Subject: Tracked mulcher for steep banks

Dear colleagues,

I buy plant for a group of regional road and rail authorities. Our crews still clear cuttings and embankments with brush cutters and ropes, and people fall. We need a remote-controlled tracked forestry mulcher, worked by one person standing clear of it. The framework tender covers about 300 machines a year. Bids above 80,000 euros a machine drop out.

It must clear brush and stems up to 60 mm thick with a 1300 mm head. It has to climb and cross banks of 50 degrees, with ten degrees in hand against tipping sideways. Beside guard rails it must cut at least 100 mm beyond its own tracks, on either side. It should travel at 7 km/h. Its hitch must lift 150 kg of timber caught at the rotor, besides the head itself. Expect dust, flying chips, rain and 35 °C. Now and then a machine will roll over, and engine and tanks should survive that.

Many of our access gates are 1.5 m wide; the head may come off for those. Complete, the machine travels on our trailers. Their beds are 3.5 by 1.7 m, the cover is 1.35 m above the bed, and the load limit is 2,200 kg. The recovery winch pulls rearward with 16 kN. Whatever pushes stems over must bear 4 kN, and the stop button on the machine a 500 N shove. Our other tools have ISO 16028 flat-face couplings: two of size 19, one of size 12 for the case drain, and four of size 10. Electrics are 12 V.

We understand that you cut, fold and weld plate and fit bought hydraulics. No single mould or die above 20,000 euros can be written off on this contract, and skilled welders are scarce.

Kind regards,
Plant purchasing

**Design reasoning**

**1. What the bank asks of the machine**

I budget 1,860 kg: 1,470 for the carrier and 390 for the head.
- Climbing 50° takes 1,860 × 9.81 × sin 50° = 14.0 kN of track pull.
- The ten degrees in hand make 60° the case for tipping, oil and fuel.
- The hitch carries 390 + 150 = 540 kg about a metre ahead of its pivot.
- One track may have to carry the whole 18.2 kN, for instance over a ditch.

**2. Narrow for the gate, wide for the slope**

Fixed tracks at the gate's 1.5 m would put the lugs' outer edge 743 mm from the middle. At 60° the mass centre would then have to lie below 743 / tan 60° = 429 mm. I can't promise that with the crankshaft at 480 mm. So each track unit slides out 200 mm: the carrier is 1,360 mm wide closed and 1,760 mm open, and the limit rises to 873 / tan 60° = 504 mm.

Each unit hangs on two 100 × 8 tubes, which run in 120 × 5 guides across the frame. Machined slideways would do the same, but the price decides for honed stock tube with acetal bushes. With one track carrying everything, the head's weight puts nearly all of it on the front beam: 18.2 kN × 307 mm = 5.6 kNm, or 113 MPa. Fully out, 188 mm of it is still in its bushes. Ribs and bulkheads spread the load where beam and track frame meet.

**3. Oil instead of shafts**

A driveshaft to the rotor would have to follow 400 mm of side shift and 35° of lift. Hoses do that easily. A bought 42 kW diesel turns one line of pumps: 32 cc for the rotor, 2 × 20 cc for the tracks and 9 cc for the cylinders and the fan. The line lies low along the frame, which keeps the hood under the trailer's cover.

| Movement | Needed | Available |
|---|---|---|
| Track, each | 7.0 kN × 0.160 m = 1,120 Nm | 1,500 Nm rated, 1,900 peak |
| Lift | 540 × 9.81 × 1.01 = 5.35 kNm, plus about 0.4 for arms and carriage | 2 × 26.5 kN × 142 mm = 7.5 kNm at its worst angle |
| Side shift on a 50° side slope | 4.3 kN of weight, and by estimate as much again in friction | 13.7 kN |

The 14-tooth sprocket moves the track 14 × 72 = 1,008 mm a turn. At 133 rpm that is 8 km/h. The front idler rides on a hydraulic slide that yields at 24.6 kN. Peak pull in reverse loads it with at most 2 × 1,900 / 0.160 = 23.8 kN, which leaves 3% in hand. The gas behind it loses 7% of its pressure between 20 °C and 0 °C, so in the cold the idler can give way. A higher charge, below the relief valve's 180 bar, must be worked out before release.

**4. Cutting beside the rail**

The head slides 200 mm each way on two 60 mm chromed rails, and can be bolted on another 200 mm to either side. A motor on the rotor's end would stand 195 mm outside the head. I set it inboard behind the rotor, with a toothed belt whose cover stands only 115 mm out.

The rotor is a 220 × 8 tube with 28 fixed teeth on a 400 mm cutting circle. Swinging flails would give way to stems. The pump's 83 L/min through a 30 cc motor and 56 to 52 teeth gives just under 3,000 rpm, or 62 m/s at the teeth. A toothed bar of wear steel stands 17 mm behind the circle, so stems are broken against it. Spherical roller bearings take up misalignment of the welded housing. The skids keep the teeth 26 mm above the soles, and chains and a rubber apron hang behind the rotor against thrown chips.

**5. Oil, fuel and air at 60 degrees**

The oil tank holds 46 L and is filled with 32. Its suction pipes end over the middle of the floor, and the filler stands on an 80 mm neck. The fuel hose has a weighted end that follows the fuel downhill.

Cooling air enters through a steel grille in the back, crosses the cooler and leaves by the engine bay. I estimate 1.2 m³/s; through 0.21 m² that is 5.7 m/s. Foam round the cooler and a sheet floor behind it keep hot air from coming round again.

**6. Stopping it from a distance**

The radio and the red button each break two channels. These drop two relays in series, which centre the pumps and set the track brakes. The rotor has no brake and runs down over relief valves, so the operator must wait before going near it. These valves must be set to brake it to a stand before an operator standing clear can walk up; the setting has to be worked out and tested. Whoever presses the red button is already beside the machine, so a sign below it says to wait for the rotor.

**7. What 300 a year pays for**

- **Frame, arms, head:** S355 plate, laser-cut and folded. Tubes pass through cut holes and so place themselves, which spares welders' time.
- **Hood and cowl:** thermoformed ASA. An injection mould for a lid 1.4 m long would break the 20,000 euro limit. Forming asks for tapered sides and generous radii.
- **Track guards, fuel tank:** HDPE, thermoformed and rotationally moulded.
- **Rollers and idler wheels:** sand-cast ductile iron, turned only where they run or seat.
- **Teeth:** 8,400 a year justify a forging die; edges are hardened and ground.
- **Seats that welding would spoil:** idler hubs are bored, carriage sleeves line-bored and rotor journals ground after welding.
- **Bought:** engine, pumps, motors, cylinders, valves, cooler, tracks, bearings, belt, radio.

**8. Hoses and cables that move**

The track motors' hoses are clamped inside the frame, pass lined windows and have slack for 200 mm of slide. The rotor's three hoses arch to the head in one wrap. Sealed plugs join the looms to one controller under the lid.

**9. Order of assembly**

1. Weld and paint frame, track frames, lift arms and head.
2. Fit widening cylinders, bushes and hitch.
3. Fit fuel tank, engine with pumps, oil tank and valves.
4. Fit battery, console, silencer, duct floor and cooler.
5. Fit hood frame and controller.
6. Slide in the finished track units; wind on tracks and fit guards.
7. Lay carrier hoses and looms.
8. Fit nose, panels, lid, roll bar, foam, cowl and grille.
9. Fit the tool couplings and their hoses, bolt on the head and connect it.

**10. Service**

- Four screws free the lid, for oil, filters and fuses.
- Four screws free grille and cowl, to clean the cooler.
- Each tooth is held by one M16 screw.
- The rotor comes out through an arch in the right side plate.

**11. Check against the brief**

- **Gate, 1.5 m:** met, 1,360 mm with the head off.
- **Trailer, 3.5 × 1.7 × 1.35 m:** met, about 3.06 × 1.55 × 1.19 m with tracks in and head centred.
- **2,200 kg:** not shown yet. The budget of 1,860 kg would meet it, but adding up the pieces gives nearer 2,000 kg, with about 500 in the head, and oil and fuel add about 55. That leaves 145 kg on an estimate, so the first machine must be weighed.
- **1300 mm head:** met in the swath, 27 × 46.3 + 52 = 1,302 mm, between side plates 1,335 mm apart. With the teeth 45 mm apart it would be 1,267 mm, 33 mm too little.
- **100 mm beyond the tracks:** met, 651 + 200 − 680 = 171 mm with tracks in. With tracks out the head must first be rebolted sideways. On the left the belt cover keeps the teeth about 145 mm away from a rail.
- **7 km/h:** met by calculation, 8 km/h.
- **150 kg at the rotor:** met, about 5.8 of 7.5 kNm on the budget, and under 7 with a head of 500 kg. With the head fully to one side, I estimate 185 MPa at the arm's weld; to be tested.
- **50° climb:** pull is met, with 1,240 of 1,500 Nm a track even at 2,055 kg. Grip needs a friction of tan 50° = 1.2, so the lugs must bite; to be tested. The engine's maker must also confirm its lubrication at this angle. Nose down, the head has to ride on its skids, because lifted it could tip the machine forward. With the display's tilt sensor and a new sensor on the lift arm, the controller must bar a lifted head beyond a nose-down angle still to be worked out. Until it does, coming down such a bank is missed.
- **Ten degrees in hand:** missed as yet, for want of a lock and of stronger seams. The tipping angle itself is to be tested on a tilt table, with tracks out and the head down and centred. Tracks in, a lifted head or one set downhill eat into the ten degrees, so the same lock, with sensors for the tracks, the side shift and the holes the head is bolted to, must bar them on side slopes within ten degrees of tipping on the table. The front beam's seams are the weak place, at an estimated 270 MPa on a 60° side slope. For the usual 355 / 1.5 = 237 MPa, a thicker beam bracket and larger seams must be worked out.
- **16 kN winch:** met in the bumper tube, 16 kN × 584 mm / 4 over 12.5 cm³ = 187 MPa. The limit here and in the next two sums is the same 237 MPa.
- **4 kN on the push bar:** met in the bar, 4 kN × 1,408 mm / 4 over about 15 cm³ = 94 MPa.
- **500 N on the stop button:** met, 500 × 192 / 492 = 195 MPa across the bolt holes in the console's foot, before a little twist.
- **60 mm stems:** to be tested. At full pressure the rotor pump asks for 44 kW and the engine gives 42, so the tracks must slow in heavy growth.
- **Dust, rain, 35 °C, roll-over:** to be tested.
- **Couplings and 12 V:** met, with two ISO 16028 couplings of size 19, one of 12 and four of 10, and all electrics on 12 V. The side shift uses two of the four; a tool that needs them all takes them over, and check valves then hold the carriage.
- **Tool limit:** not costed; formed bodywork and laser-cut plate serve it, but each mould and die has still to be priced.
- **80,000 euros:** not costed. Stock tube guides, formed bodywork, a laser-cut sprocket and catalogue hydraulics serve it. Parts, welding and assembly must be added up before we bid.

**12. Open points**

The model that follows doesn't show these changes yet.
- **Hold up the machine's release:** rotor run-down, slope lock, front beam's seams, gas charge behind the idlers.

design.py (build123d, millimetres) builds the pieces and their assembly, and ends with product, the parts list, where each made piece names the folder of its shop programs. Its other words: bodies: what moves as one, the first standing still; joins: how the copies of a body hold; joints: a tree, each at 0 in the pose drawn; loops: pins that close a linkage; couples: gears, screws, belts and cables; order: each copy with the way it comes from, and how far; show: about six seconds of the product at work; yearly: how many are made in a year; spec: the ratings, loads, sizes and flows of such a product; drives: what moves each axis; tools: tool points with their payload; harnesses: wires and cables with their ends, holds and runs, cut to length. Part 1 of 6:

FILE: design.py
"""Radio-controlled tracked slope carrier with a 1300 mm forestry mulching head.

x runs rearward from the front idler, y to the machine's right, z up. A side is -1 (left) or +1 (right).
An outline is a list of corners (u, v); a third number rounds the corner, or chamfers it if negative.
"""
import math
from contextlib import contextmanager
from functools import cache

from build123d import *


def polar(radius, angle, centre=(0, 0)):
    return centre[0] + radius * math.cos(math.radians(angle)), centre[1] + radius * math.sin(math.radians(angle))


def bolt_circle(diameter, count, start=0, centre=(0, 0)):
    return [polar(diameter / 2, start + 360 * k / count, centre) for k in range(count)]


def tangent(point, radius, hand):
    """Where a line from the point touches a circle about the origin."""
    return polar(radius, math.degrees(math.atan2(point[1], point[0]) + hand * math.acos(radius / math.hypot(*point))))


def grid(us, vs):
    return [(u, v) for u in us for v in vs]


def both(value):
    return -value, value


def oblong(u0, u1, v0, v1, r=0):
    return [(u0, v0, r), (u1, v0, r), (u1, v1, r), (u0, v1, r)]


def mirrored(half, axis=0):
    """A symmetric outline from one half; axis is the coordinate that changes sign."""
    return half + [tuple(-v if k == axis else v for k, v in enumerate(c)) for c in reversed(half) if c[axis]]


# ======================================================================== Sizes

# ---- General
LEFT, RIGHT = -1, 1
SIDES = {LEFT: "left", RIGHT: "right"}
BEND_RADIUS = {1.5: 2, 2: 3, 3: 6, 4: 8, 5: 10, 6: 14, 8: 25}  # inside, by plate thickness
CLEAR = {3: 3.4, 4: 4.5, 5: 5.5, 6: 6.6, 8: 9, 10: 11, 12: 13.5, 16: 17.5, 20: 22}  # ISO 273 medium
PITCH = {3: 0.5, 4: 0.7, 5: 0.8, 6: 1, 8: 1.25, 10: 1.5, 12: 1.75, 16: 2, 20: 2.5}
HEXAGON = {5: (8, 3.5, 4.7), 6: (10, 4, 5.2), 8: (13, 5.3, 6.8), 10: (16, 6.4, 8.4), 12: (18, 7.5, 10.8), 16: (24, 10, 14.8), 20: (30, 12.5, 18)}  # flats, head, nut
WASHER = {5: (5.3, 10, 1), 6: (6.4, 12, 1.6), 8: (8.4, 16, 1.6), 10: (10.5, 20, 2), 12: (13, 24, 2.5), 16: (17, 30, 3), 20: (21, 37, 3)}  # ISO 7089
BEARING_FIT = 0.02  # interference of an N7 bore or an m6 shaft
WELD_PLAY = 0.4  # a tube or boss in its cut hole

# ---- Bodywork: thermoformed sheet
SKIN = 3.6  # wall after forming
SEAM_FRONT, SEAM_SLOPE = (-110, 973), 4.6  # the plane on which the lid meets the side panels
LID_LENGTH, LID_HALF, LID_NOSE = 1385, 332, 625
LID_CROWN, LID_FALL = 94, 46  # height over the seam, and how much less at the rear
LID_VENT_AT, LID_VENT_SLOPE = (275, 66), 8  # along and above the seam
LID_VENT = mirrored([(-95, 55, 14), (45, 112, 14), (105, 70, 14)], 1)
LID_VENT_SLOTS = [(-65, 42), (-45, 50), (-25, 58), (45, 82), (65, 72), (85, 58)]  # place, half length
LID_VENT_AIR = grid((-48, 62), (-42, 0, 42))
LID_GILL_HEIGHT = 68
LID_GILL = [(560, 128, 6), (800, 128, 6), (870, 162, 6), (630, 162, 6)]
LID_GILL_AIR = [(u, 145) for u in range(640, 801, 40)]
LID_CAP_AT, LID_CAP_D = (1165, -90, 50), 80
LID_LAMP_AT, LID_LAMP_D = (1165, 100, 50), 64
LID_SCREW_Y, LID_REAR_SCREW = 75, (1335, 40)
LID_FRONT_SCREW = 8
FLANK_ROWS = [(-140, 284, 790, 236), (20, 341, 790, 294), (220, 365, 800, 326), (500, 371, 825, 331), (900, 367, 860, 331), (1320, 359, 890, 329)]  # x, the waist's y and z, the seam's y
FLANK_INNER = 200
FLANK_EDGE = [(-12, 923, 12), (-100, 915, 6), (-112, 895, 6), (-52, 838, 30), (-54, 763, 30), (-14, 689, 20), (-46, 588, 8), (190, 585, 12), (215, 672, 12), (322, 672, 12), (486, 797, 60), (615, 826, 200),
              (850, 840, 120), (935, 812, 100), (1062, 716, 10), (1122, 758, 10), (1270, 1062, 6)]
FLOOR_Y = 325  # floors of the side recesses
VENT_FLOOR = [(50, 858, 10), (222, 872, 10), (116, 758, 10)]
VENT_SCREWS = [(80, 845), (183, 854), (118, 784)]
BOSS_AT, BOSS_D = (396, 860), 110
FLANK_SWAGE, FLANK_SWAGE_D = ((440, -432, 768), (800, -416.5, 1020)), 120  # a shallow flute rises from the arch to the shoulder
PANEL_TRIM = [("Trim rivet", (-25, 328.3, 812, 74, 4)), ("Trim rivet", (92, 346.7, 715, 82, -5)), ("Panel buffer", (45, 324.1, 945, 76, 30))]  # a point, then yaw and pitch
TRIM_HOLE = 6
BAY_FLOOR = [(965, 1036, 14), (1205, 1053, 10), (1172, 930, 40), (1104, 820, 14), (998, 842, 14)]
BAY_WINDOW = [(1000, 1035, 12), (1200, 1049, 8), (1168, 931, 40), (1114, 856, 12), (1026, 870, 12)]
BAY_SCREWS = [(1010, 858), (1085, 838)]
GILLS = [((1012, 995), (1024, 890)), ((1054, 998), (1056, 875)), ((1096, 1002), (1088, 875)), ((1140, 1006), (1124, 935))]
NOSE_BACK = 20
NOSE_Z = (555, 970)
DAY_LAMP_FACET = (-88, 243, 936, 42, 34)
NOSE_FACETS = [(-196, 0, 800, 0, 4), (-196, 70, 800, 13, 4), (-162, 210, 800, 42, 4), (-55, 303, 800, 72, 3),  # a point, then yaw from ahead and pitch of the normal
               (-189, 0, 897, 0, 48), DAY_LAMP_FACET, (-55, 297, 902, 72, 22), (-70, 0, 995, 0, 75),
               (-204, 0, 685, 0, -36), (-180, 190, 685, 45, -30), (-55, 303, 775, 72, -7), (-100, 0, 528, 0, -70)]
LAMP_FLOOR_X = -66
WORK_LAMP_AT, WORK_LAMP_D, WORK_LAMP_FLOOR = (240, 804), 66, (70, 96)
NOSE_SCREWS = grid(both(WORK_LAMP_AT[0]), [WORK_LAMP_AT[1] + dz for dz in both(35)])
CHIN_DRAINS = grid(both(110), [590])
CHIN_SLOTS = [((175, 655), (262, 668)), ((170, 625), (256, 638)), ((165, 595), (250, 608))]
COWL_FRONT, COWL_BACK, COWL_FOOT = 1460, 1722, 500
COWL_CREASE, COWL_LEAN = 930, 22  # above this height the back leans forward
COWL_FACETS = [(COWL_BACK, 0, 700, 180, 0), (COWL_BACK, 0, COWL_CREASE, 180, COWL_LEAN), (1694, 0, 1000, 180, 48), (COWL_FRONT, 0, 1105, 180, 78), (COWL_FRONT, 0, 430, 180, -86),
               (COWL_FRONT, 386, 800, 94, 0), (COWL_BACK, 325, 700, 135, 0), (COWL_FRONT, 386, 1000, 106, 42)]
COWL_GROOVE_Z = 728
GRILLE_T, GRILLE_HALF, GRILLE_Z = 3, 306, (484, 998)  # the cooling air's inlet fills the cowl's back; heights before its lip is bent
GRILLE_SLOT, GRILLE_PITCH, GRILLE_SPANS = 22, 25, [(2, 70), (74, 162), (166, 254), (258, 294)]
GRILLE_ROWS = [*range(496, 897, GRILLE_PITCH), *range(942, 968, GRILLE_PITCH)]  # lower edges of the slots, below and above the bend
COWL_EAR_Z, INLET_TOP = (543, 896), 987  # the cowl keeps an ear on each cooler bracket's flange
FUEL_WINDOW_Z = (521, 668)
COWL_SCREWS = grid(both(276), (580, 850))
SEAM = Plane((SEAM_FRONT[0], 0, SEAM_FRONT[1])).rotated((0, -SEAM_SLOPE, 0))
LID_VENT_PLANE = Plane((LID_VENT_AT[0], 0, LID_VENT_AT[1])).rotated((0, -LID_VENT_SLOPE, 0))
PANEL_SKEW = 24  # a side panel lies askew in its blank, to fit the router's table
MESH = 1.5

# ---- Roll bar
HEIGHT = 1180
HOOP_D, HOOP_WALL, HOOP_BEND, HOOP_Y = 40, 3, 100, 390
ROLL_SKIN, ROLL_SKIN_BEND = 3, 110
HOOP_FOOT_Z, HOOP_TOP_Z = 495, HEIGHT - ROLL_SKIN - HOOP_D / 2
FRONT_HOOP = [(920, HOOP_FOOT_Z), (920, 615), (1098, 735), (1305, HOOP_TOP_Z)]
REAR_HOOP = [(1392, HOOP_FOOT_Z + 1.2), (1432, HOOP_TOP_Z)]
ROLL_FOOT_BOLTS = [(x, 342) for x in (900, 1130, 1330)]

# ---- Track guards
GUARD_Y, GUARD_DEPTH, GUARD_SEAT = 648, 20, 11
GUARD_EDGE = [(135, 326, 14), (1120, 607, 110), (1372, 356, 24), (1322, 310, 24), (1232, 292, 30), (1190, 230, 24), (360, 240, 20), (325, 282, 24), (225, 282, 30), (172, 268, 18)]
GUARD_SCREWS = [(282, 329), (827, 484), (1208, 466), (1135, 268)]
GUARD_FLASH = [(610, 336, 2), (962, 336, 6), (1076, 526, 2), (930, 360, 30)]
GUARD_FACET = [(480, 340, 2), (880, 388, 10), (985, 505, 3), (860, 440, 30)]
GUARD_BAND, GUARD_BAND_LEAN = 48, 6  # the band along the top edge leans in
GUARD_DRAIN, GUARD_DRAIN_D = (652, 270), 24  # for the wash lance

# ---- Main frame
FRAME_Y, FRAME_PLATE, FRAME_TOP = 300, 8, 470
FRAME_SIDE = [(-110, FRAME_TOP, 5), (-110, 326, 20), (16, 204, 20), (1624, 204, 20), (1775, 376, 20), (1775, FRAME_TOP, 30)]
BELLY, BELLY_TOP = 8, 215
BELLY_PATH = [(-101, 462), (-101, 330), (20, BELLY_TOP - BELLY / 2), (1620, BELLY_TOP - BELLY / 2), (1752, 363)]
BELLY_DRAINS, BELLY_DRAIN_D = grid((80, 1560), both(265)), 20  # rain, wash water and spilt fuel leave at the floor's corners
HATCH_X, HATCH_BOLTS = 900, grid(both(120), both(100))
DECK, DECK_TOP, DECK_X, DECK_Y = 10, 480, (400, 1715), (270, 410)
GUIDE_X, GUIDE_Z, GUIDE_D, GUIDE_WALL, GUIDE_END = (330, 1220), 290, 120, 5, 440
SLIDE_D, SLIDE_Y, SLIDE_PIN_Y = 100, (60, 515), 490  # the track units' beams, which run in the guides
BUSH_LENGTH, BUSH_FLANGE, BUSH_BORE, BUSH_SEAT = 95, 8, SLIDE_D + 0.8, GUIDE_D - 2 * GUIDE_WALL - 0.15
KEEPER_Y, KEEPER_HOLE, KEEPER_BOSS = (322, 400), 12.5, (25, 16)  # an M12 bolt reaches 4 into each bush and keeps it in its tube
ANCHOR_Y, PORT_Y, PORT_RISE = 30, (16, 48), 35  # widening cylinders: pin and ports from the centre, ports' elevation
PORT_HOLE = 27  # passes the socket for a 17 hexagon
BUMPER_AT, BUMPER_D, BUMPER_END = (1728, 424), 60, 330
HOSE_WINDOWS = {"Large grommet": oblong(445, 610, 370, 452, 30), "Small grommet": oblong(615, 725, 235, 315, 30)}
HOSE_CLAMPS = {"Small clamp": (12, 29, 53, 26), "Large clamp": (20, 36, 67, 38)}  # DIN 3015-3: hose, pitch, length, height
CLAMP_AT, CLAMP_TURN, CLAMP_SHELF = (465, 244, 367), 42, 8  # the track hoses' clamps, just inside each large window
BEARER_TOP, MOUNT_AT, MOUNT_HEIGHT, MOUNT_BOLTS = 360, grid((590, 970), both(232)), 45, both(46)  # the power pack's centre of mass is at x 740
ARCH, FRONT_ARCH_X, REAR_ARCH_X = 6, 250, 1243
RAIL_T = 6
RAIL_Y = FLOOR_Y - SKIN - RAIL_T  # inner face of the rails that carry the side panels
LAMP_BAR, LAMP_BAR_Y, LAMP_BAR_Z, LAMP_TIE_X = 5, 272, (760, 848), 110
POST_Y, COUPLING_X, COUPLING_T = 410, 150, 6
POST_SCREWS = grid([134], (492, 540))  # they blank the threads for a hose guide of other tools
COUPLINGS = {LEFT: grid((-446, -400), (630, 696)), RIGHT: [(444, 620), (444, 700), (402, 661)]}
COUPLER_KINDS = {LEFT: ["Service"] * 4, RIGHT: ["Tool", "Drain", "Tool"]}  # the case drain fits no pressure outlet
COUPLERS = {"Service": (10, 27, 18, 1.5), "Drain": (12, 30, 22, 1.5), "Tool": (19, 41, 30, 2)}  # ISO 16028 size, hexagon, and the ISO 8434-1 bulkhead's thread and pitch
DECK_TIES = grid((780, 1080), [-282])  # holes for hose ties
SHELF_Z, REAR_FOOT = 868, (REAR_ARCH_X + 25, 294)

# ---- Hitch
PIVOT, PIVOT_D, PIVOT_SCREW = (100, 290), 40, 12
LIFT_RANGE = (-10, 25)
ARM_Y, ARM_T, BOSS_OD, BOSS_LENGTH = 360, 20, 70, 60
LIFT_ANCHOR, LIFT_PIN = (330, 425), (-120, 480)
PIN_D, PIN_GRIP, PIN_HEAD, PIN_FLATS, PIN_THREAD, LUG_T = 20, 60, (30, 8), 24, 24, 15
BEAM_X, BEAM_SIZE, BEAM_WALL, BEAM_END, BEAM_PLATE = -228, (60, 150), 5, 410, 15
JAW_REACH, JAW_ROOT, JAW_TIP = 50, 30, 12  # each arm forks over the beam and is welded to three of its walls
SHIFT_X, SHIFT_Z, SHIFT_RAILS, SHIFT_RAIL_D, SHIFT_TRAVEL = -318, 320, (228, 412), 60, 200
CARRIAGE_Y, SLEEVE_OD, SHIFT_OVERHANG, GREASE_Z = 170, 80, 90, 10
WIPER_WIDTH, WIPER_SEAT, RAIL_LEAD_IN = 5, 6, (0.45, 2)  # a wiper at both ends of each rail bush, and the ground taper that opens its lip
TOOL_FACE_X, TOOL_PLATE = -385, 15
TOOL_BOLTS = grid((-100, 100), (172, 468))
SHIFT_FLANGE_BOLTS = [(0, -40), (0, 40)]

# ---- Track units; y is measured from a track's centre plane
WIDTH, TRACK_WIDTH, TRACK_LINKS, WIDENING = 1360, 250, 54, 200
TRACK_Y = (WIDTH - TRACK_WIDTH) / 2
CARCASS, TREAD, HORN = 18, 22, 24
IDLER_D, IDLER_X = 260, (0, 1420)
IDLER_Z = IDLER_D / 2 + CARCASS + TREAD
SPROCKET_AT, SPROCKET_ROOT, SPROCKET_TEETH, SPROCKET_T = (1090, 460), 152, 14, 20
SPROCKET_GAP = mirrored([(SPROCKET_ROOT + 24, -26.5, 5), (SPROCKET_ROOT, -11.5, 5)], 1)  # a steel core of the track seats on its floor
TRACK_POCKET = mirrored([(-30.5, -15), (-21, 0), (-21, CARCASS + TREAD)])  # between two cores, from the pitch line
ROLLER_D, ROLLER_HALF, ROLLER_X = 130, 75, [315 + 167 * k for k in range(6)]
ROLLER_Z = ROLLER_D / 2 + CARCASS + TREAD
CARRIER_X = 560
WHEEL_GAP, WHEEL_WIDTH, WHEEL_WEB = 40, 34, 12  # wheels and treads run beside the guide horns; the front wheels recoil between the rail's legs with all the slider's play
ROLLER_BEARING, IDLER_BEARING = (25, 62, 17), (35, 72, 17)  # 6305 and 6207
ROLLER_SHOULDER, ROLLER_MOUTH, ROLLER_SEAL = 46, 72, (35, 62, 7)
ROLLER_WAIST, ROLLER_CORE = (35, WHEEL_GAP - 4, 5), 50  # they stay as cast
WHEEL_BORE, WHEEL_DISH = IDLER_BEARING[0] + 0.06, [(118, WHEEL_WIDTH, 3), (108, 10, 8), (48, 10, 3)]
DOWEL_R, DOWEL_SEAT, DOWEL_HOLE, DOWEL_DEPTH = 13, 4.98, 5.2, 8  # a dowel keeps each hub cap from turning its bolt loose
HUB_D, HUB_HALF, IDLER_AXLE_HALF = 100, 38, 64
HUB_SEAT = IDLER_BEARING[1] - BEARING_FIT
CHANNEL, CHANNEL_HALF, CHANNEL_TOP, CHANNEL_X = 6, 84, 235, (206, 1275)  # thickness, half width inside; the legs are bent 0.5 open and drawn in by the roller bolts
CHANNEL_PATH = mirrored([(-87, 62), (-87, 177), (-58, CHANNEL_TOP - CHANNEL / 2)])
SPACER_AT = [(398, 84), (732, 84)]
STRIP_X, STRIP_SCREWS = (275, 1208), (295, 1188)
BRACKET_T, MOTOR_BRACKET_T = 12, 15
RIB_T, MOTOR_RIBS = 10, {"Motor rib": (980, 510), "Motor knee": (1105, 355)}  # x and height
BEAM_RIB_X, BEAM_RIB_TOP = [GUIDE_X[0] + dx for dx in both(65)], 270  # a rib over a bulkhead on each side of the front slide beam
ARM_FOOT_X = 1160  # the rear idler arm stands on two bulkheads in the rail
TENSION_Z, TENSION_TRAVEL, TENSION_BOX, SLIDER_BOX, TENSION_BORE = 275, 60, 80, 70, 45
TENSION_SPARE = 25  # stroke left with a new track, so that the piston presses on the track and follows its wear
TENSION_BOX_X, SLIDER_X, TENSION_PINS = (255, 720), (145, 480), (680, 178)
TRAVEL_PILOT, TRAVEL_BOLTS = 140, bolt_circle(168, 8, 22.5)
GUARD_POSTS = [GUARD_SCREWS[0], GUARD_SCREWS[1], (1275, 400), GUARD_SCREWS[3]]
GUARD_LUG = 8
LASHING_D, LASHING_FACE = 60, 80  # bosses for lashing eyes, capped when at work
LASHINGS = {"Front": (285, TENSION_BOX / 2), "Rear": (1240, ARM_T / 2)}  # x, and the y of the face that each is welded to

# ---- Mulching head; (u, v) is x and z from its datum, just above the rotor's axis
HEAD_AT, ROTOR_AT = (-910, 315), (0, -20)
CUT_HALF, HEAD_PLATE = 667.5, 10
HEAD_Y = CUT_HALF + HEAD_PLATE
SKID_PATH, SKID_T, SKID_WIDTH = [(-281, -45), (-237, -130), (-160, -210), (-54, -242), (253, -242), (442, -170)], 8, 60
SKID_TOP = [(380, -108, 20), (196, -144, 24), (120, -204, 60), (-50, -204, 100), (-136, -170, 100), (-184, -108, 100), (-206, -36, 14)]
SKID_BOLTS, SKID_DROP = [(-228, -64), (222, -170), (345, -138)], -4  # the teeth pass 26 above the soles; turned about its front bolt to the second holes, a skid's heel stands 33 lower
HEAD_SIDE = [(-292, 268, 70), (-166, 360, 200), (54, 436, 40), (125, 420, 20), (145, 372, 20), (310, 340, 60), (378, 382, 40), (490, 345, 40), (556, 180, 100), (515, 40, 100),
             (415, -169, 10), (251, -232, 20), (-52, -232, 20), (-154, -201, 20), (-228, -124, 20), (-277, -30, 20)]
HOOD_PATH, HOOD_T = [(-95, 275), (90, 275), (240, 110), (240, -60), (315, -95), (315, -148)], 6  # its lip roofs the chain rod
MOUNT_T, MOUNT_HALF, MOUNT_RIB_Y, MOUNT_TOP = 20, 330, (-230, 0, 230), 175
MOUNT_U = TOOL_FACE_X - HEAD_AT[0] - MOUNT_T
CROSS_TUBE_AT, CROSS_TUBE_D = (400, -5), 80  # ties the side plates to the ribs
REBOLT = 200  # the head can be bolted on this far to either side
COVER_EDGE = [(-105, 173, 12), (303, 313, 40), (512, 281, 80), (566, 170, 110), (517, 39, 200), (422, -93, 20), (282, -62, 30), (97, -129, 30), (-125, -83, 70), (-160, 5, 100)]
COVER_SCREWS = [(44, 200), (484, 258), (490, 42), (280, -38), (58, -98), (-127, 40)]
BACKING_TILT, BACKINGS = -13, {"Front": ((76, 51), 86, (-114, 0, 114)), "Rear": ((390, 163), 103, both(32))}  # plates inside the cover: centre, and their screws' columns and rows
CASE_DEPTH, CASE_WALL, CASE_RIM, COVER_T, BACKING_T = 103, 4, 8, 4, 6
CASE_PATH = [(-102, 168), (303, 307), (478, 280), (534, 222), (554, 168), (511, 42), (417, -85), (282, -55), (96, -122), (-100, -81), (-132, -47), (-152, 6)]
CASE_GUARD_PATH = [(-150, 130), (-192, -40), (-122, -162), (120, -168)]
BRACKET_PLATE, POST_BOX = 8, (60, 50)
PUSH_PLAY = 1.5  # beside each post and stay, for paint and weld pull; shims take up what is left
PUSH_POCKET = POST_BOX[1] + 2 * PUSH_PLAY
PUSH_Y = HEAD_Y + PUSH_POCKET / 2
POST_FOOT, STAY_FOOT, STAY_TOP, CROSSBAR_V = (78, 406), (382, 348), (148, 787), 832
BRACKET_TOP = [(505, 290), (486, 346, 30), (380, 384, 34), (305, 345, 60), (138, 385, 40), (105, 440, 28), (32, 440, 28), (-28, 306, 20)]
BRACKET_FOLD, BRACKET_TOE, BRACKET_ANGLE = -45, (-270, 168, 126), 12
HORN_PLATE = [(-95, 874, 36), (60, 866, 60), (180, 818, 30), (180, 760, 28), (118, 748, 16), (110, 652, 28), (48, 652, 28), (38, 768, 30), (10, 794, 30), (-95, 798, 36)]
FLAP_HINGE, FLAP_RANGE, FLAP_HALF, FLAP_TUBE, FLAP_PIN_D = (-75, 335), (0, 75), 661.5, 50, 30
FLAP_END = [(-172, 138, 8), (-128, 174, 10), (-70, 166, 10), (46, 6, 30), (2, -58, 30)]
FLAP_SKIN = [(-164, 137), (-126, 168), (-73, 160.5), tangent((-73, 160.5), FLAP_TUBE / 2 + 1.5, -1)]
FLAP_UNDERSIDE = [(-163.5, 134.5), tangent((-163.5, 134.5), FLAP_TUBE / 2 + 1.5, 1)]
FLAP_KEEPER = (-44, -22)
FLAP_CLAMP = (330, -100)  # u and y of the flap hoses' clamp on the deck
FLAP_CYLINDER_Y, FLAP_LEVER, FLAP_ANCHOR = 230, (70, 49), (330, 300)
ROTOR_D, ROTOR_WALL, ROTOR_HALF, CUT_RADIUS = 220, 8, 659.5, 200
TEETH, TOOTH_PITCH, TOOTH_SIZE, TOOTH_BOLT_R = 28, 46.3, (68, 52, 22), CUT_RADIUS - 45  # height, width, thickness
HOLDER_T, HOLDER_DEPTH, TOOTH_BEVEL = 40, 36, 58
WRAP_RING = (250, 8, 16)  # keeps wire and vines off the seals
DISC_Y, DISC_T, STUB_D, SEAL_LAND = (529.5, 649.5), 12, 65, (60, 22)
JOURNAL_STOCK = 0.4  # a side, ground off the welded rotor
ROTOR_BEARING, BEARING_Y = (50, 90, 23), 687.5  # 22210
HOUSING_D, HOUSING_LENGTH, HOUSING_SPIGOT, HOUSING_BOLTS = 138, 36, 94, bolt_circle(116, 4, 45)
CAP_T = 11
GREASE_ANGLE, GREASE_PORT_Z, GREASE_REACH = 158, BEARING_Y - HEAD_Y + ROTOR_BEARING[2] / 2, 90  # into the outer ring's groove; on the left a tube leads out of the belt case
KEY, KEYWAY_Z, KEYWAY_DEPTH = (14, 9), (57, 79), 5.5  # DIN 6885
CLIP_GROOVE, BEARING_FLOAT = (47, 2.15), 1.5  # DIN 471; the right bearing floats this far each way
STUB_GROOVES = [(CLIP_GROOVE[0], ROTOR_BEARING[2]), (ROTOR_BEARING[0] - 0.4, 0), (SEAL_LAND[0] - 0.4, -SEAL_LAND[1])]  # floor and z: the circlip's, and two reliefs for the wheel
CARRIER_BOLTS = [polar(CUT_RADIUS + 25, angle, ROTOR_AT) for angle in range(-12, 169, 30)]
BELT_CENTRES, BELT_SLOPE, BELT_Y, BELT_WIDTH, BELT_PITCH = 424, 26, 757.5, 36, 8  # 8M-1280
ROTOR_PULLEY, MOTOR_PULLEY, PULLEY_HALF, MOTOR_SHAFT_D = 52, 56, 20, 30
TAPER_D, TAPER_LENGTH, TAPER_ANGLE, TAPER_SLIT = 70, 32, 4, 2  # taper bush 2012, its large end flush with the pulley's outer face
GRUB_D, GRUB_LENGTH, GRUB_PITCH = 11.1, 22, 1.81  # its screws, 7/16 BSW x 7/8
JACKING_HOLE, *GRUB_HOLES = [(*polar(33.3, angle), PULLEY_HALF) for angle in (45, 90, 270)]  # half in the bush and half in the pulley
MOTOR_AT = polar(BELT_CENTRES, BELT_SLOPE, ROTOR_AT)
MOTOR_PLATE_BOLTS, MOTOR_PLATE_T = grid(both(86), both(42)), 12
SAE_B_PILOT, SAE_B_BOLTS = 101.6, both(73)  # SAE J744 B, two bolts
MOTOR_PORTS = [(36, 56, -167), (0, 56, -112), (-36, 56, -167)]  # pressure, case drain and return
ELBOW_RISE, ELBOW_SLOPE, ELBOW_REACH = 150, 20, 80
CUTTER_BOLTS = grid((-540, -120, 120, 540), [55])  # a socket reaches them over the cross tube
JIG_HOLES, BRACKET_BOLT, SIDE_BOLT = [(-241, 87), (-233, -22)], (-18, 267), (-109, -106)  # the welding jig's pins and clamps; bolts blank the two threads
CHAINS, CHAIN_WIRE, CHAIN_LINK = 38, 8, 32  # DIN 5685 A; swung forward, a chain stays outside the cutting circle
CHAIN_PITCH = 2 * CUT_HALF / CHAINS  # the row fills the width between the side plates
CHAIN_ROD, CHAIN_ROD_D, HANGER_Y = (287, -112), 16, [k * CHAIN_PITCH for k in (-10, 0, 10)]
APRON_V, APRON_T, APRON_STRIP, APRON_BOLTS = (-228, -112), 8, 4, grid(range(-600, 601, 200), [-132])

# ---- Engine, pumps, tanks and cooling
ENGINE_AT = (540, 0, 480)  # the crank axis, at the face of the flywheel housing
SAE_4_PILOT, SAE_4_BOLTS = 361.95, bolt_circle(381, 12, 15)  # SAE J617 No. 4
SAE_A_PILOT, SAE_A_BOLTS = 82.55, both(53.2)  # SAE J744 A, two bolts
PUMP_SPLINE, PUMP_SHAFT = 25, 46  # SAE J744 B-B, 15 teeth: both piston pumps pass torque on to the next
PUMP_FLANGE, TOOL_PUMP_LENGTH, TRAVEL_PUMP_LENGTH = 18, 198, 270
PUMP_PLATE_D, PUMP_PLATE, PUMP_SPIGOT, PUMP_SEAT = 420, 11, 4, (214, 1)  # the flange, the spigot behind it, and the pump's spot face
PILOT_PLAY, PUMP_VENTS = 0.05, bolt_circle(300, 4)  # the lowest hole drains the flywheel housing
FLYWHEEL_PILOT = 263.52  # SAE J620 No. 8
FLYWHEEL_BOLTS, STARTER_STUD = bolt_circle(244.5, 6), (150, 172, 122)
OIL_TANK_X, OIL_TANK_HALF, OIL_TANK_Z, TANK_WALL = (40, 490), 225, (600, 850), 3
TANK_BEARER_X, TANK_BOSS, SUCTION_BOSS, FILLER_NECK = (85, 378), (40, 16), (50, 20), 80
SUCTION_PORTS, DRAIN_PORT, RETURN_PORTS = grid((165, 95), [640]), (-160, 700), grid(both(160), [720])
SUCTION_PIPE, SUCTION_THREAD = (30, 2), 33  # ISO 9974, M33 x 2
SUCTION_PATH, SUCTION_BEND = [(0, 0, 0), (75, 0, 0), (215, -130, 0)], 75
TANK_BOLTS = grid(TANK_BEARER_X, (424, 452))
FILLER_AT, RETURN_FILTER_AT, OIL_SENSOR_AT, FAN_DRAIN_AT, DRAIN_PLUG_AT = (290, 0), (170, -135), (110, 20), (190, 110), (290, 170)
SIGHT_GLASS_AT = (445, 772)
FILTER_BOWL, FILTER_FLANGE, RETURN_FILTER_BOLTS = 66, (130, 12), bolt_circle(104, 4, 45)
FUEL_TANK_X, FUEL_TANK_SIZE, FUEL_WALL, FUEL_PICKUP = 1449, (306, 472, 248), 5, (0, 0)  # 32 L
FILLER_PATH = [(FUEL_TANK_X + FUEL_TANK_SIZE[0] / 2, 0, 392), (1650, 0, 392), (1650, 0, 545), (1678, 0, 573)]
STRAP_X = (1370, 1500)
STRAP_BOLTS = grid(STRAP_X, both(255))
FAN_Z, FAN_D, FAN_SLOT = 755, 440, (8, 53)
COOLER_X, COOLER_HALF, COOLER_Z, SHROUD_X, BRIDGE_X = (1440, 1560), 300, (500, 1010), 1350, 1300
COOLER_BOLTS, COOLER_FOOT_BOLTS = grid((1475, 1535), (570, 900)), grid((1490, 1660), [336])
COOLER_BRACKET_T, COOLER_BRACKET_TOP = 4, 930
BAFFLE_X, BAFFLE_T, BAFFLE_SQUEEZE = 1545, 20, 3  # baffle and floor keep the bay's hot air from the cooler's inlet
DUCT_FLOOR_T, DUCT_FLOOR_PLAY, DUCT_FLOOR_NOTCH, DUCT_FLOOR_BOLTS = 2, 2, 60, grid((1580, 1690), [282])
COOLER_PORTS, COOLER_STUB = {"oil in": (242, 95, 16), "oil out": (-90, 240, 16), "water in": (205, 158, 24), "water out": (180, -190, 24),
                             "air in": (152, 220, 44), "air out": (-152, 220, 44)}, 25  # from the fan's axis, and their diameters
BRIDGE_BOLTS = grid(both(22), both(241))
CLEANER_AT, CLEANER_D, CLEANER_FRONT, PRECLEANER_X = (-262, 690), 140, 1020, 1098
STACK_Z = (CLEANER_AT[1] + 50, 935)
CLEANER_BOLTS = [(CLEANER_AT[0], CLEANER_AT[1] + dz) for dz in both(45)]
FAN_COIL_TOP = 30  # above the fan's axis
INTAKE_PATH = [(CLEANER_FRONT - 2, *CLEANER_AT), (958, *CLEANER_AT), (795, -305, 570), (715, -305, 770), (715, -192, 770)]
SILENCER_AT, SILENCER_BOLTS = (250, 690), grid((965, 1055), [232])
VALVE_BANK_X, VALVE_BANK_Y, SECTION = 408, (-400, -296), 24
VALVE_SECTIONS = ("inlet", "side shift", "flap", "lift", "right track", "left track")
BANK_PORT_Y, BANK_PORT_Z, TEE_BRANCH = (-362, -328), (540, 508), 56  # A and B on a section's top, or on its inner face
TRACK_VALVE_AT = (815, 190)
TRACK_VALVE_BOLTS = [(TRACK_VALVE_AT[0] + dx, side * (TRACK_VALVE_AT[1] + 52)) for dx in both(32) for side in SIDES]

# ---- Electrics
BATTERY_AT, BATTERY_SIZE = (661, 322), (242, 175, 190)  # case L2
ISOLATOR_AT = (848, 330)
CONSOLE_Y, CONSOLE_T = -345, 6
STOP_AT, KEY_AT, DISPLAY_AT = (522, 672), (604, 672), (575, 766)
SIGN_AT, SIGN_SIZE = (614, 565), 80  # below the switches
SWITCH_SCREWS = grid((450, 638), (642, 700))
PANEL_HOLE = 22.5  # IEC 60947-5-1
CONSOLE_BOLTS, BANK_BOLTS = grid((584, 644), [-308]), grid((425, 535), [-284])
BATTERY_BOLTS = [(BATTERY_AT[0] + dx, BATTERY_AT[1]) for dx in both(146)]
ISOLATOR_BOLTS = [(ISOLATOR_AT[0], ISOLATOR_AT[1] + dy) for dy in both(44)]
EARTH_BOLT = (960, 282)
DECK_BOLTS = {LEFT: CONSOLE_BOLTS + BANK_BOLTS, RIGHT: BATTERY_BOLTS + ISOLATOR_BOLTS + [EARTH_BOLT]}
FILTER_BOLTS = grid([-292], (690, 720))
HORN_AT = (0, 805)
BOARD_X, BOARD_SIZE, BOARD_T = 535, (180, 110), 1.6
BOX_ROOM, BOX_CORNER, BOX_WALL, BOX_FLOOR, BOX_HEIGHT, BOX_EARS = (188, 118), 11, 9, 4, 48, 124
BOX_LID, BOX_THREAD, GASKET, GASKET_SQUEEZED = 4, 12, 2, 1.7
BOX_LID_SCREWS = grid((-90, -30, 30, 90), both((BOX_ROOM[1] + BOX_WALL) / 2)) + grid(both((BOX_ROOM[0] + BOX_WALL) / 2), [0])
HEADERS = {2: (17, 15), 4: (20, 21), 6: (21, 25), 8: (25, 36), 12: (25, 45)}  # Deutsch DT shrouds by their ways
HEADER_BODY, HEADER_SHROUD, HEADER_EAR, HEADER_FOOT = 14, 24, 5, 2
HEADER_ROWS, HEADER_PITCH, HEADER_DRILL = 9.12, 4.45, 1.9  # Deutsch DT15
BOARD_Z = SHELF_Z + BOX_HEIGHT - HEADER_BODY  # the board hangs under the lid on its headers, its parts downward
CAN = ["CANH", "CANL"]
BOARD_PLUGS = {  # sealed headers: their place on the lid, and the net on each pin
    "J1": ((-66, 32), ["+12V"] * 3 + ["GND"] * 3),
    "J2": ((66, -23), ["KEY", "IGN", "IGN", "STOP1", "IGN", "STOP2", "IGN", "GND", *CAN, None, None]),
    "J3": ((-66, -26), ["IGN", "GND", *CAN, "STOP1", "ENABLE1", "STOP2", "ENABLE2"]),
    "J4": ((66, 33), ["SAFE", "GND", *CAN, "LAMPS", "FAN"]),
    "J5": ((-22, -34), ["SAFE", "GND", *CAN]),
    "J6": ((22, -26), ["GND", "LEFT_FWD", "LEFT_REV", "RIGHT_FWD", "RIGHT_REV", "BRAKE", "GND", "ROTOR"]),
    "J7": ((-22, 22), ["LAMPS"] * 5 + ["GND"] + ["WORK", "WORK", "DAY", "DAY", "HORN", "OIL"]),
    "J8": ((22, 37), ["LAMPS", "WARN"]),
}
BOARD_HOLES = [(x, -y - math.copysign(HEADERS[len(nets)][1] / 2 + HEADER_EAR, y)) for (x, y), nets in BOARD_PLUGS.values()]
BOX_SCREWS = grid(both(112), both(36))
RECEIVER_AT, FUSE_BOX_AT, LOOM_TIE = (362, -150), (362, 150), (362, 252)
SHELF_SCREWS = [(BOARD_X + x, y) for x, y in BOX_SCREWS] + [(x, y + dy) for x, y in (RECEIVER_AT, FUSE_BOX_AT) for dy in both(62)]

# ---- Hoses: what they are sold as, and their outer diameter
SERVICE, PRESSURE, TRAVEL, TOOL = ("hydraulic hose 6", 12), ("hydraulic hose 10", 16), ("hydraulic hose 12", 20), ("hydraulic hose 16", 24)
SUCTION, COOLANT, FUEL = ("suction hose 22", 29), ("coolant hose 22", 30), ("fuel hose 6", 11)
CHARGE_AIR, CHARGE_SUCTION = ("silicone charge-air hose 38", 46), ("suction hose 25", 33)
PORT_BLOCK, CYLINDER_PORTS = 24, both(14)  # half a port block's width, and its ports: room for 17 hexagons and their spanner
TOOL_LINES = ((TOOL, "Tool coupling-1"), (PRESSURE, "Drain coupling-1"), (TOOL, "Tool coupling-2"))  # pressure, case drain and return


# ======================================================================== Sketches and features
CUT, KEEP = Mode.SUBTRACT, Mode.INTERSECT


def ring_of(corners):
    """Each corner with the one before and the one after it."""
    return zip(corners[-1:] + corners[:-1], corners, corners[1:] + corners[:1])


def sense(corners):
    """+1 if the corners run anticlockwise."""
    return math.copysign(1, sum(c[0] * n[1] - n[0] * c[1] for _, c, n in ring_of(corners)))


def outline(corners, plane=Plane.XY):
    """A sketch of straight sides and rounded or chamfered corners."""
    corners, edges, ends = corners[::int(sense(corners))], [], []
    for before, corner, after in ring_of(corners):
        at, r = Vector(*corner[:2]), sum(corner[2:])
        a, b = (Vector(*before[:2]) - at).normalized(), (Vector(*after[:2]) - at).normalized()
        half = math.acos(max(-1, a.dot(b))) / 2
        back = r / math.tan(half) if r > 0 else -r
        ends.append((at + a * back, at + (a + b).normalized() * (r / math.sin(half) - r) if r > 0 else None, at + b * back))
    for _, (start, middle, end), following in ring_of(ends):
        if middle is not None:
            edges.append(Edge.make_three_point_arc(start, middle, end))
        elif (end - start).length > 1e-6:
            edges.append(Edge.make_line(start, end))
        if (following[0] - end).length > 1e-6:
            edges.append(Edge.make_line(end, following[0]))
    return plane * Face(Wire(edges))


def inset(corners, by):
    """The outline moved inward, by one distance or by one for each side."""
    turn, moved = sense(corners), []
    steps = by if isinstance(by, list) else [by] * len(corners)
    for k, (before, corner, after) in enumerate(ring_of(corners)):
        at, r = Vector(*corner[:2]), sum(corner[2:])
        a, b = (at - Vector(*before[:2])).normalized(), (Vector(*after[:2]) - at).normalized()
        bend = a.cross(b).Z * turn
        at += (b * steps[k - 1] - a * steps[k]) / bend
        moved.append((at.X, at.Y, max(r - math.copysign(1, bend) * (steps[k - 1] + steps[k]) / 2, 1) if r > 0 else r))
    return moved


def strip(path, t, plane=Plane.XY, radius=None):
    """The section of a bent sheet of thickness t about its middle line."""
    r, flanks = radius or BEND_RADIUS[t], {1: [], -1: []}
    ways = [(Vector(*q) - Vector(*p)).normalized() for p, q in zip(path, path[1:])]
    for point, a, b in zip(path, ways[:1] + ways, ways + ways[-1:]):
        for hand, flank in flanks.items():
            at = Vector(*point) + Vector(0, 0, hand).cross(a + b) * (t / 2 / (1 + a.dot(b)))
            flank.append((at.X, at.Y, 0 if a is b else r if a.cross(b).Z * hand > 0 else r + t))
    return outline(flanks[1] + flanks[-1][::-1], plane)


def side_plane(y):
    """u along x, v up; it faces left."""
    return Plane.XZ.offset(-y)


def plate(corners, t):
    """A flat plate about z = 0."""
    extrude(outline(corners, Plane.XY.offset(-t / 2)), t)


def window(corners, plane=Plane.XY, reach=50, mode=CUT):
    extrude(outline(corners, plane.offset(-reach)), 2 * reach, mode=mode)


def holes(places, d, plane=Plane.XY, reach=50):
    with Locations(plane), Locations(*places):
        Cylinder(d / 2, 2 * reach, mode=CUT)


def slot(a, b, width):
    """The corners of a round-ended slot between two centres."""
    angle = math.degrees(math.atan2(b[1] - a[1], b[0] - a[0]))
    return [(*polar(width / math.sqrt(2), angle + turn, end), width / 2) for end, turn in ((b, -45), (b, 45), (a, 135), (a, 225))]


def turned(profile, mode=Mode.ADD):
    """A profile of (radius, z) revolved about z."""
    revolve(outline(profile, Plane.XZ), Axis.Z, mode=mode)


def sleeve(bore, outside, length, edge=1):
    return oblong(bore / 2, outside / 2, 0, length, -edge)


def rod(a, b, d, mode=Mode.ADD):
    way = Vector(b) - Vector(a)
    add(Solid.make_cylinder(d / 2, way.length, Plane(a, z_dir=way)), mode=mode)


def block(x0, x1, y0, y1, z0, z1, r=0, mode=Mode.ADD):
    """A block whose upright edges are rounded."""
    extrude(outline(oblong(x0, x1, y0, y1, r), Plane.XY.offset(z0)), z1 - z0, mode=mode)


def round_tube(d, wall, length):
    Cylinder(d / 2, length)
    Cylinder(d / 2 - wall, length, mode=CUT)


def box_tube(w, h, wall, length):
    """Cold-formed hollow section along z, with corners of twice the wall."""
    section = oblong(*both(w / 2), *both(h / 2), 2 * wall)
    plate(section, length)
    window(inset(section, wall), reach=length)


def bent_tube(points, radius, d, wall=0):
    with BuildLine(mode=Mode.PRIVATE) as path:
        FilletPolyline(*points, radius=radius)
    with BuildSketch(Plane(points[0], z_dir=Vector(points[1]) - Vector(points[0])), mode=Mode.PRIVATE) as section:
        Circle(d / 2)
        if wall:
            Circle(d / 2 - wall, mode=CUT)
    sweep(section.sketch, path.wire())


def fold(sheet, a, b, angle, t):
    """Bends what lies left of the line a to b on a flat plate about z = 0; a positive angle folds up."""
    along = (Vector(*b) - Vector(*a)).normalized()
    line = Plane((*a, 0), z_dir=Vector(0, 0, 1).cross(along))
    flange, rest = sheet.split(line, Keep.TOP), sheet.split(line, Keep.BOTTOM)
    axis = Axis((*a, math.copysign(BEND_RADIUS[t] + t / 2, angle)), along * math.copysign(1, angle))
    bends = [Solid.revolve(face, abs(angle), axis) for face in rest.faces().filter_by(line) if abs(line.to_local_coords(face.center()).Z) < 1e-4]
    add(rest, mode=Mode.REPLACE)
    add([*bends, flange.rotate(axis, abs(angle))])


def tapped(d, mouths, way, depth, pitch=None):
    """Tapped holes of a bought unit, as the product lists them."""
    return [{"male": False, "d": d, "pitch": pitch or PITCH[d], "from": list(at), "to": [p + w * depth for p, w in zip(at, way)]} for at in mouths]


def studs(d, roots, way, length, pitch=None):
    return [{**thread, "male": True} for thread in tapped(d, roots, way, length, pitch)]


def threads(listed):
    for thread in listed:
        rod(tuple(thread["from"]), tuple(thread["to"]), thread["d"], Mode.ADD if thread["male"] else CUT)


def lofted(rows, plane, wall=0, ruled=True):
    """A solid through rows of (height above the plane, outline). With wall: the same surface that much further in."""
    return Solid.make_loft([outline(corners, plane.offset(h)).outer_wire() for h, corners in (sunk(rows, wall) if wall else rows)], ruled)


def leans(low, high):
    """How fast each side moves inward from one row to another."""
    rates = []
    for (_, a, b), (_, c, d) in zip(ring_of(low[1]), ring_of(high[1])):
        along = Vector(b[0] + d[0] - a[0] - c[0], b[1] + d[1] - a[1] - c[1]).normalized()
        rates.append(along.cross(Vector(c[0] + d[0] - a[0] - b[0], c[1] + d[1] - a[1] - b[1])).Z * sense(low[1]) / 2 / (high[0] - low[0]))
    return rates


def sunk(rows, wall):
    spans = zip(rows[:1] + rows[:-1], rows, rows[1:] + rows[-1:])
    return [(h, inset(corners, [wall * math.hypot(1, lean) for lean in leans(low, high)])) for low, (h, corners), high in spans]


def pocket(floor, plane, wall=0, depth=60, flare=1):
    """What a formed recess takes away: from its floor on the plane it widens outward. With wall: the back of the sheet."""
    back = plane.offset(-wall)
    prism = Solid.extrude(outline(inset(floor, wall * (flare - math.hypot(1, flare))), back), plane.z_dir * (depth + wall))
    return prism.draft([f for f in prism.faces() if abs(f.normal_at().dot(plane.z_dir)) < 0.5], back, -math.degrees(math.atan(flare)))


def recess(part, tools, wall, radius=12):
    """Sinks shapes into a formed skin and rounds their rims."""
    add(tools, mode=CUT)
    fillet(part.edges(Select.NEW), radius - wall)

def dimple(centre, d, plane, wall=0, depth=30):
    """A round recess with a floor of diameter d and sides at 45 degrees."""
    r = d / 2 + wall * math.tan(math.radians(22.5))
    return Solid.make_cone(r, r + depth + wall, depth + wall, Plane(plane.from_local_coords((*centre, -wall)), z_dir=plane.z_dir))


# ======================================================================== Standard parts
def hexagon(flats, height):
    extrude(outline(bolt_circle(flats / math.cos(math.radians(30)), 6)), height)


def make_bolt(d, length):
    flats, head, _ = HEXAGON[d]
    with BuildPart() as part:
        hexagon(flats, head)
        rod((0, 0, 0), (0, 0, -length), d)
    return part.part


def make_cap_screw(d, length):
    with BuildPart() as part:
        turned([(0, -length), (d / 2, -length), (d / 2, 0), (HEXAGON[d][0] / 2, 0), (HEXAGON[d][0] / 2, d), (0, d)])
        window(bolt_circle(d, 6), Plane.XY.offset(d), d / 2)
    return part.part


def make_button_screw(d, length):
    with BuildPart() as part:
        turned([(0, -length), (d / 2, -length), (d / 2, 0), (0.875 * d, 0), (0.85 * d, 0.2 * d), (0.42 * d, 0.55 * d), (0, 0.55 * d)])
        window(bolt_circle(0.72 * d, 6), Plane.XY.offset(0.55 * d), d / 3)
    return part.part


def make_set_screw(d, length):
    with BuildPart() as part:
        rod((0, 0, 0), (0, 0, -length), d)
        window(bolt_circle(0.58 * d, 6), reach=d / 3)
    return part.part


def make_lock_nut(d):
    flats, _, height = HEXAGON[d]
    with BuildPart() as part:
        hexagon(flats, height)
        turned([(0, height), (0.47 * flats, height), (0.4 * flats, height + 0.3 * d), (0, height + 0.3 * d)])
        holes([(0, 0)], d)
    return part.part


def make_ring(bore, outside, width):
    """A washer, a seal or one ring of a bearing."""
    with BuildPart() as part:
        turned(sleeve(bore, outside, width, 0))
    return part.part


def make_clinch_nut():
    with BuildPart() as part:
        turned([(3, -0.9), (4.35, -0.9), (4.35, 0), (5.5, 0), (5.5, 4), (3, 4)])
    return part.part


def make_dowel():
    with BuildPart() as part:
        turned([(0, 0), (2.5, 0, -0.5), (2.5, 16, -0.5), (0, 16)])
    return part.part


def make_washer(d):
    return make_ring(*WASHER[d])


# ======================================================================== Bodywork
def seam_height(x):
    return SEAM_FRONT[1] + (x - SEAM_FRONT[0]) * math.tan(math.radians(SEAM_SLOPE))


def lid_height(u, y):
    """The lid over its seam: full shoulders, a rounded nose, and a crown that falls toward the rear."""
    across, nose, tail = abs(y) / LID_HALF, max(0, 1 - u / LID_NOSE), max(0, (u - LID_NOSE / 2) / (LID_LENGTH - LID_NOSE / 2))
    return (LID_CROWN - LID_FALL * tail ** 2) * (1 - 0.25 * across ** 2 - 0.75 * across ** 6 - nose ** 3.4)


def lid_form(wall=0):
    """The lid as a solid; with wall, the room under it."""
    def point(u, y):
        slope = math.hypot(1, lid_height(u + 0.5, y) - lid_height(u - 0.5, y), lid_height(u, y + 0.5) - lid_height(u, y - 0.5))
        return u, y, lid_height(u, y) - wall * slope
    with BuildPart() as part:
        skin = Face.make_surface_from_array_of_points([[point(u, polar(372, a)[1]) for a in range(-70, 71, 7)] for u in range(-40, LID_LENGTH + 76, 75)], tol=0.02)
        add(Solid.extrude(skin, (0, 0, -300)))
        gills = [pocket([(u, side * y, r) for u, y, r in LID_GILL], Plane.XY.offset(LID_GILL_HEIGHT), wall, 30) for side in SIDES]
        seats = [dimple((LID_REAR_SCREW[0], y), 20, Plane.XY.offset(LID_REAR_SCREW[1]), wall) for y in both(LID_SCREW_Y)]
        wells = [dimple(at[:2], d + 4, Plane.XY.offset(at[2]), wall) for at, d in ((LID_CAP_AT, LID_CAP_D), (LID_LAMP_AT, LID_LAMP_D))]
        tools = [pocket(LID_VENT, LID_VENT_PLANE, wall, 25), *gills, *seats, *wells]
        recess(part, [tool.fillet(4 + wall, tool.faces().filter_by(GeomType.PLANE).sort_by(lambda f: f.normal_at().Z)[0].edges()) for tool in tools], wall, 14)
    return part.part


def make_hood_lid():
    with BuildPart() as part:
        add(lid_form())
        block(-20, LID_LENGTH, -345, 345, 0, 200, mode=KEEP)
        add(lid_form(SKIN), mode=CUT)
        holes(LID_VENT_AIR, 25, LID_VENT_PLANE, 10)
        holes(grid([LID_FRONT_SCREW], both(LID_SCREW_Y)), CLEAR[6], LID_VENT_PLANE, 10)
        holes(mirrored(LID_GILL_AIR, 1), 22, reach=200)
        holes(grid(LID_REAR_SCREW[:1], both(LID_SCREW_Y)), CLEAR[6], reach=200)
        holes([LID_CAP_AT[:2], LID_LAMP_AT[:2]], 25, reach=200)
    return part.part


def flank_section(x, half, waist, top):
    """Across the left side: tucked in below the waist, a shoulder crease, then in to the seam."""
    seam, shoulder = seam_height(x), half - 9
    brim = top - (shoulder - top) / 2
    return [(-FLANK_INNER, 420), (20 - half, 560, 20), (-half, waist, 300), (-shoulder, seam - 62, 60), (-brim, seam + 31, 20), (-FLANK_INNER, seam + 31 + brim - FLANK_INNER)]


@cache
def flank_form(wall=0):
    """The hood's left side as a solid; with wall, the room behind it."""
    with BuildPart() as part:
        add(lofted([(row[0], flank_section(*row)) for row in FLANK_ROWS], Plane.YZ, wall, ruled=False))
        floor = side_plane(-FLOOR_Y)
        recess(part, pocket(BAY_FLOOR, floor, wall, flare=0.8), wall)
        recess(part, [pocket(VENT_FLOOR, floor, wall, flare=0.8), dimple(BOSS_AT, BOSS_D, side_plane(-355), wall)], wall)
        rod(*FLANK_SWAGE, FLANK_SWAGE_D + 2 * wall, CUT)
    return part.part


def flank_outline():
    return FLANK_EDGE + [(x, seam_height(x) - 2) for x in (FLANK_EDGE[-1][0], NOSE_BACK)]


def panel_place(side):
    """A side panel's own frame: z outward, x askew."""
    return facing((600, side * FLANK_INNER, 850), out(side)) * Rot(0, 0, side * PANEL_SKEW)


def laid_flat(shape, side):
    """From the hood's left side into the frame of a panel on either side."""
    return (shape if side == LEFT else shape.mirror(Plane.XZ)).moved(panel_place(side).inverse())


def panel_windows(side):
    return [[(u, v, 6) for u, v, _ in inset(VENT_FLOOR, 24)]] + ([BAY_WINDOW] if side == LEFT else [slot(a, b, 18) for a, b in GILLS])


def side_panel(side):
    with BuildPart() as panel:
        add(flank_form())
        window(flank_outline(), side_plane(-320), 100, KEEP)
        add(flank_form(SKIN), mode=CUT)
        for corners in panel_windows(side):
            window(corners, side_plane(-FLOOR_Y), 60)
        holes(VENT_SCREWS + BAY_SCREWS, CLEAR[6], side_plane(-FLOOR_Y), 10)
        for _, seat in PANEL_TRIM:
            holes([(0, 0)], TRIM_HOLE, facet(LEFT, *seat), 10)
    with BuildPart() as part:
        add(laid_flat(panel.part, side))
    return part.part


def make_left_panel():
    return side_panel(LEFT)


def make_right_panel():
    return side_panel(RIGHT)


def make_side_grille():
    field = outline(inset(VENT_FLOOR, 11))
    mesh = [(60 + 9 * i + 4.5 * (k % 2), 770 + 8 * k) for k in range(13) for i in range(18)]
    with BuildPart() as part:
        plate(inset(VENT_FLOOR, 2), MESH)
        holes([p for p in mesh if field.is_inside(p) and min(math.dist(p, s) for s in VENT_SCREWS) > 11], 6)
        holes(VENT_SCREWS, CLEAR[6])
    return part.part


def make_lid_grille():
    with BuildPart() as part:
        plate(inset(LID_VENT, 2.5), MESH)
        for u, half in LID_VENT_SLOTS:
            window(slot((u, -half), (u, half), 8))
        holes(grid([LID_FRONT_SCREW], both(LID_SCREW_Y)), CLEAR[6])
    return part.part


def make_gill_grille():
    with BuildPart() as part:
        plate(inset(LID_GILL, 2.5), MESH)
        holes([p for at in LID_GILL_AIR for p in bolt_circle(13, 4, 45, at)], 6)
    return part.part


def facet(side, x, y, z, yaw, pitch):
    level, up = polar(1, pitch)
    ahead, aside = polar(level, yaw)
    return Plane((x, side * y, z), x_dir=(side * aside, ahead, 0), z_dir=(-ahead, side * aside, up))


def faceted(facets, bounds, radius, wall):
    """A convex body: a block pared by facets on both sides, its creases rounded. With wall: the room inside."""
    with BuildPart() as part:
        block(*bounds)
        for row in facets:
            for side in SIDES if row[1] else [RIGHT]:
                split(bisect_by=facet(side, *row).offset(-radius), keep=Keep.BOTTOM)
        offset(amount=radius - wall, kind=Kind.ARC)
    return part.part


def lamp_well(at, size, wall):
    floor = oblong(at[0] - size[0] / 2, at[0] + size[0] / 2, at[1] - size[1] / 2, at[1] + size[1] / 2, min(size) / 2 - 1)
    with BuildPart() as part:
        extrude(outline(inset(floor, -wall), Plane.YZ.offset(LAMP_FLOOR_X + wall)), -150)
        draft([f for f in part.faces() if abs(f.normal_at().X) < 0.5], Plane.YZ.offset(LAMP_FLOOR_X), 6)
        fillet(part.edges().group_by(Axis.X)[-1], 6 + wall)
    return part.part


def nose_form(wall=0):
    with BuildPart() as part:
        add(faceted(NOSE_FACETS, (-300, NOSE_BACK + 60, -400, 400, 400, 1100), 22, wall))
        recess(part, [lamp_well(at, WORK_LAMP_FLOOR, wall) for at in mirrored([WORK_LAMP_AT])], wall, 9)
    return part.part


def chin_slots():
    return [slot((side * a[0], a[1]), (side * b[0], b[1]), 12) for side in SIDES for a, b in CHIN_SLOTS]


def make_nose():
    with BuildPart() as part:
        add(nose_form())
        block(-300, NOSE_BACK, -400, 400, *NOSE_Z, mode=KEEP)
        add(nose_form(SKIN), mode=CUT)
        for corners in chin_slots():
            window(corners, Plane.YZ, 250)
        holes(mirrored([WORK_LAMP_AT]), CLEAR[16], Plane.YZ, 250)
        holes(NOSE_SCREWS, CLEAR[5], Plane.YZ, 250)
        holes(CHIN_DRAINS, 6, Plane.YZ, 250)
        for side in SIDES:
            holes([(0, 0)], CLEAR[16], facet(side, *DAY_LAMP_FACET), 10)
    return part.part


def cowl_form(wall=0):
    with BuildPart() as part:
        add(faceted(COWL_FACETS, (COWL_FRONT - 20, 1800, -450, 450, 400, 1200), 40, wall))
        for side in SIDES:  # a waist groove, along the line of draw
            x, y, _, yaw, _ = COWL_FACETS[5]
            root = Plane((x, side * (y - 7 - wall * math.hypot(1, 1 / 3)), COWL_GROOVE_Z), x_dir=(0, 0, 1), z_dir=(side, math.tan(math.radians(90 - yaw)), 0))
            window([(0, 0, 12 + wall), (90, -30), (-90, -30)], root, 400)
    return part.part


def cowl_inlet():
    """The opening behind the rear grille; it runs out at the cowl's foot."""
    (_, ear), (_, half) = GRILLE_SPANS[-2:]
    low, high = COWL_EAR_Z
    return mirrored([(*corner, 12) for corner in ((half, COWL_FOOT - 20), (half, low), (ear, low), (ear, high), (half, high), (half, INLET_TOP))])


def make_cowl():
    with BuildPart() as part:
        add(cowl_form())
        block(COWL_FRONT, 1800, -450, 450, COWL_FOOT, 1200, mode=KEEP)
        add(cowl_form(SKIN), mode=CUT)
        window(cowl_inlet(), Plane.YZ.offset(COWL_BACK))
        holes(COWL_SCREWS, CLEAR[6], Plane.YZ.offset(COWL_BACK))
    return part.part


def make_rear_grille():
    """Its slots leave out the cowl's ears and the fuel cap's window, and its lip follows the cowl's lean."""
    blank = {GRILLE_SPANS[0]: FUEL_WINDOW_Z, GRILLE_SPANS[-1]: COWL_EAR_Z}
    cells = [(span, z) for span, z in grid(GRILLE_SPANS, GRILLE_ROWS) if not (span in blank and blank[span][0] <= z < blank[span][1])]
    with BuildPart() as part:
        plate(oblong(*both(GRILLE_HALF), *GRILLE_Z, 10), GRILLE_T)
        extrude([outline(oblong(side * a, side * b, z, z + GRILLE_SLOT, 2)) for (a, b), z in cells for side in SIDES], GRILLE_T, both=True, mode=CUT)
        window(oblong(*both(GRILLE_SPANS[0][1]), *FUEL_WINDOW_Z, 20))
        holes(COWL_SCREWS, CLEAR[6])
        fold(part.part, (0, COWL_CREASE), (1, COWL_CREASE), -COWL_LEAN, GRILLE_T)
    return part.part


def guard_form(side, wall=0):
    """A track guard as a solid, z outward; with wall, the room behind it."""
    with BuildPart() as part:
        extrude(outline(inset(GUARD_EDGE, wall / math.cos(math.radians(15))), Plane.XY.offset(-10)), 10 + GUARD_DEPTH - wall)
        draft([f for f in part.faces() if abs(f.normal_at().Z) < 0.5], Plane.XY, 15)
        fillet(part.edges().group_by(Axis.Z)[-1], 8 - wall)
        styling = [pocket(corners, Plane.XY.offset(GUARD_DEPTH - 4), wall, 6, 2) for corners in (GUARD_FLASH, GUARD_FACET)]
        recess(part, styling + [dimple(at, 20, Plane.XY.offset(GUARD_SEAT), wall, 12) for at in GUARD_SCREWS], wall)
        start, stop = (Vector(u, v, GUARD_DEPTH) for u, v, _ in GUARD_EDGE[:2])
        band_face = Plane(Location(Plane(start, x_dir=stop - start, z_dir=(0, 0, 1))) * Pos(0, -GUARD_BAND) * Rot(-GUARD_BAND_LEAN, 0, 0))
        split(bisect_by=band_face.offset(-wall), keep=Keep.BOTTOM)
        if side == RIGHT:
            mirror(about=Plane.XZ, mode=Mode.REPLACE)
    return part.part


def track_guard(side):
    with BuildPart() as part:
        add(guard_form(side))
        split(bisect_by=Plane.XY)
        add(guard_form(side, SKIN), mode=CUT)
        holes([(x, -side * z) for x, z in GUARD_SCREWS], CLEAR[8])
        holes([(GUARD_DRAIN[0], -side * GUARD_DRAIN[1])], GUARD_DRAIN_D)
    return part.part


def make_left_guard():
    return track_guard(LEFT)


def make_right_guard():
    return track_guard(RIGHT)


# ======================================================================== Roll bar
def hoop_path(corners):
    return [(x, -HOOP_Y, z) for x, z in corners] + [(x, HOOP_Y, z) for x, z in reversed(corners)]


def make_front_hoop():
    with BuildPart() as part:
        bent_tube(hoop_path(FRONT_HOOP), HOOP_BEND, HOOP_D, HOOP_WALL)
    return part.part


def make_rear_hoop():
    with BuildPart() as part:
        bent_tube(hoop_path(REAR_HOOP), HOOP_BEND, HOOP_D, HOOP_WALL)
    return part.part
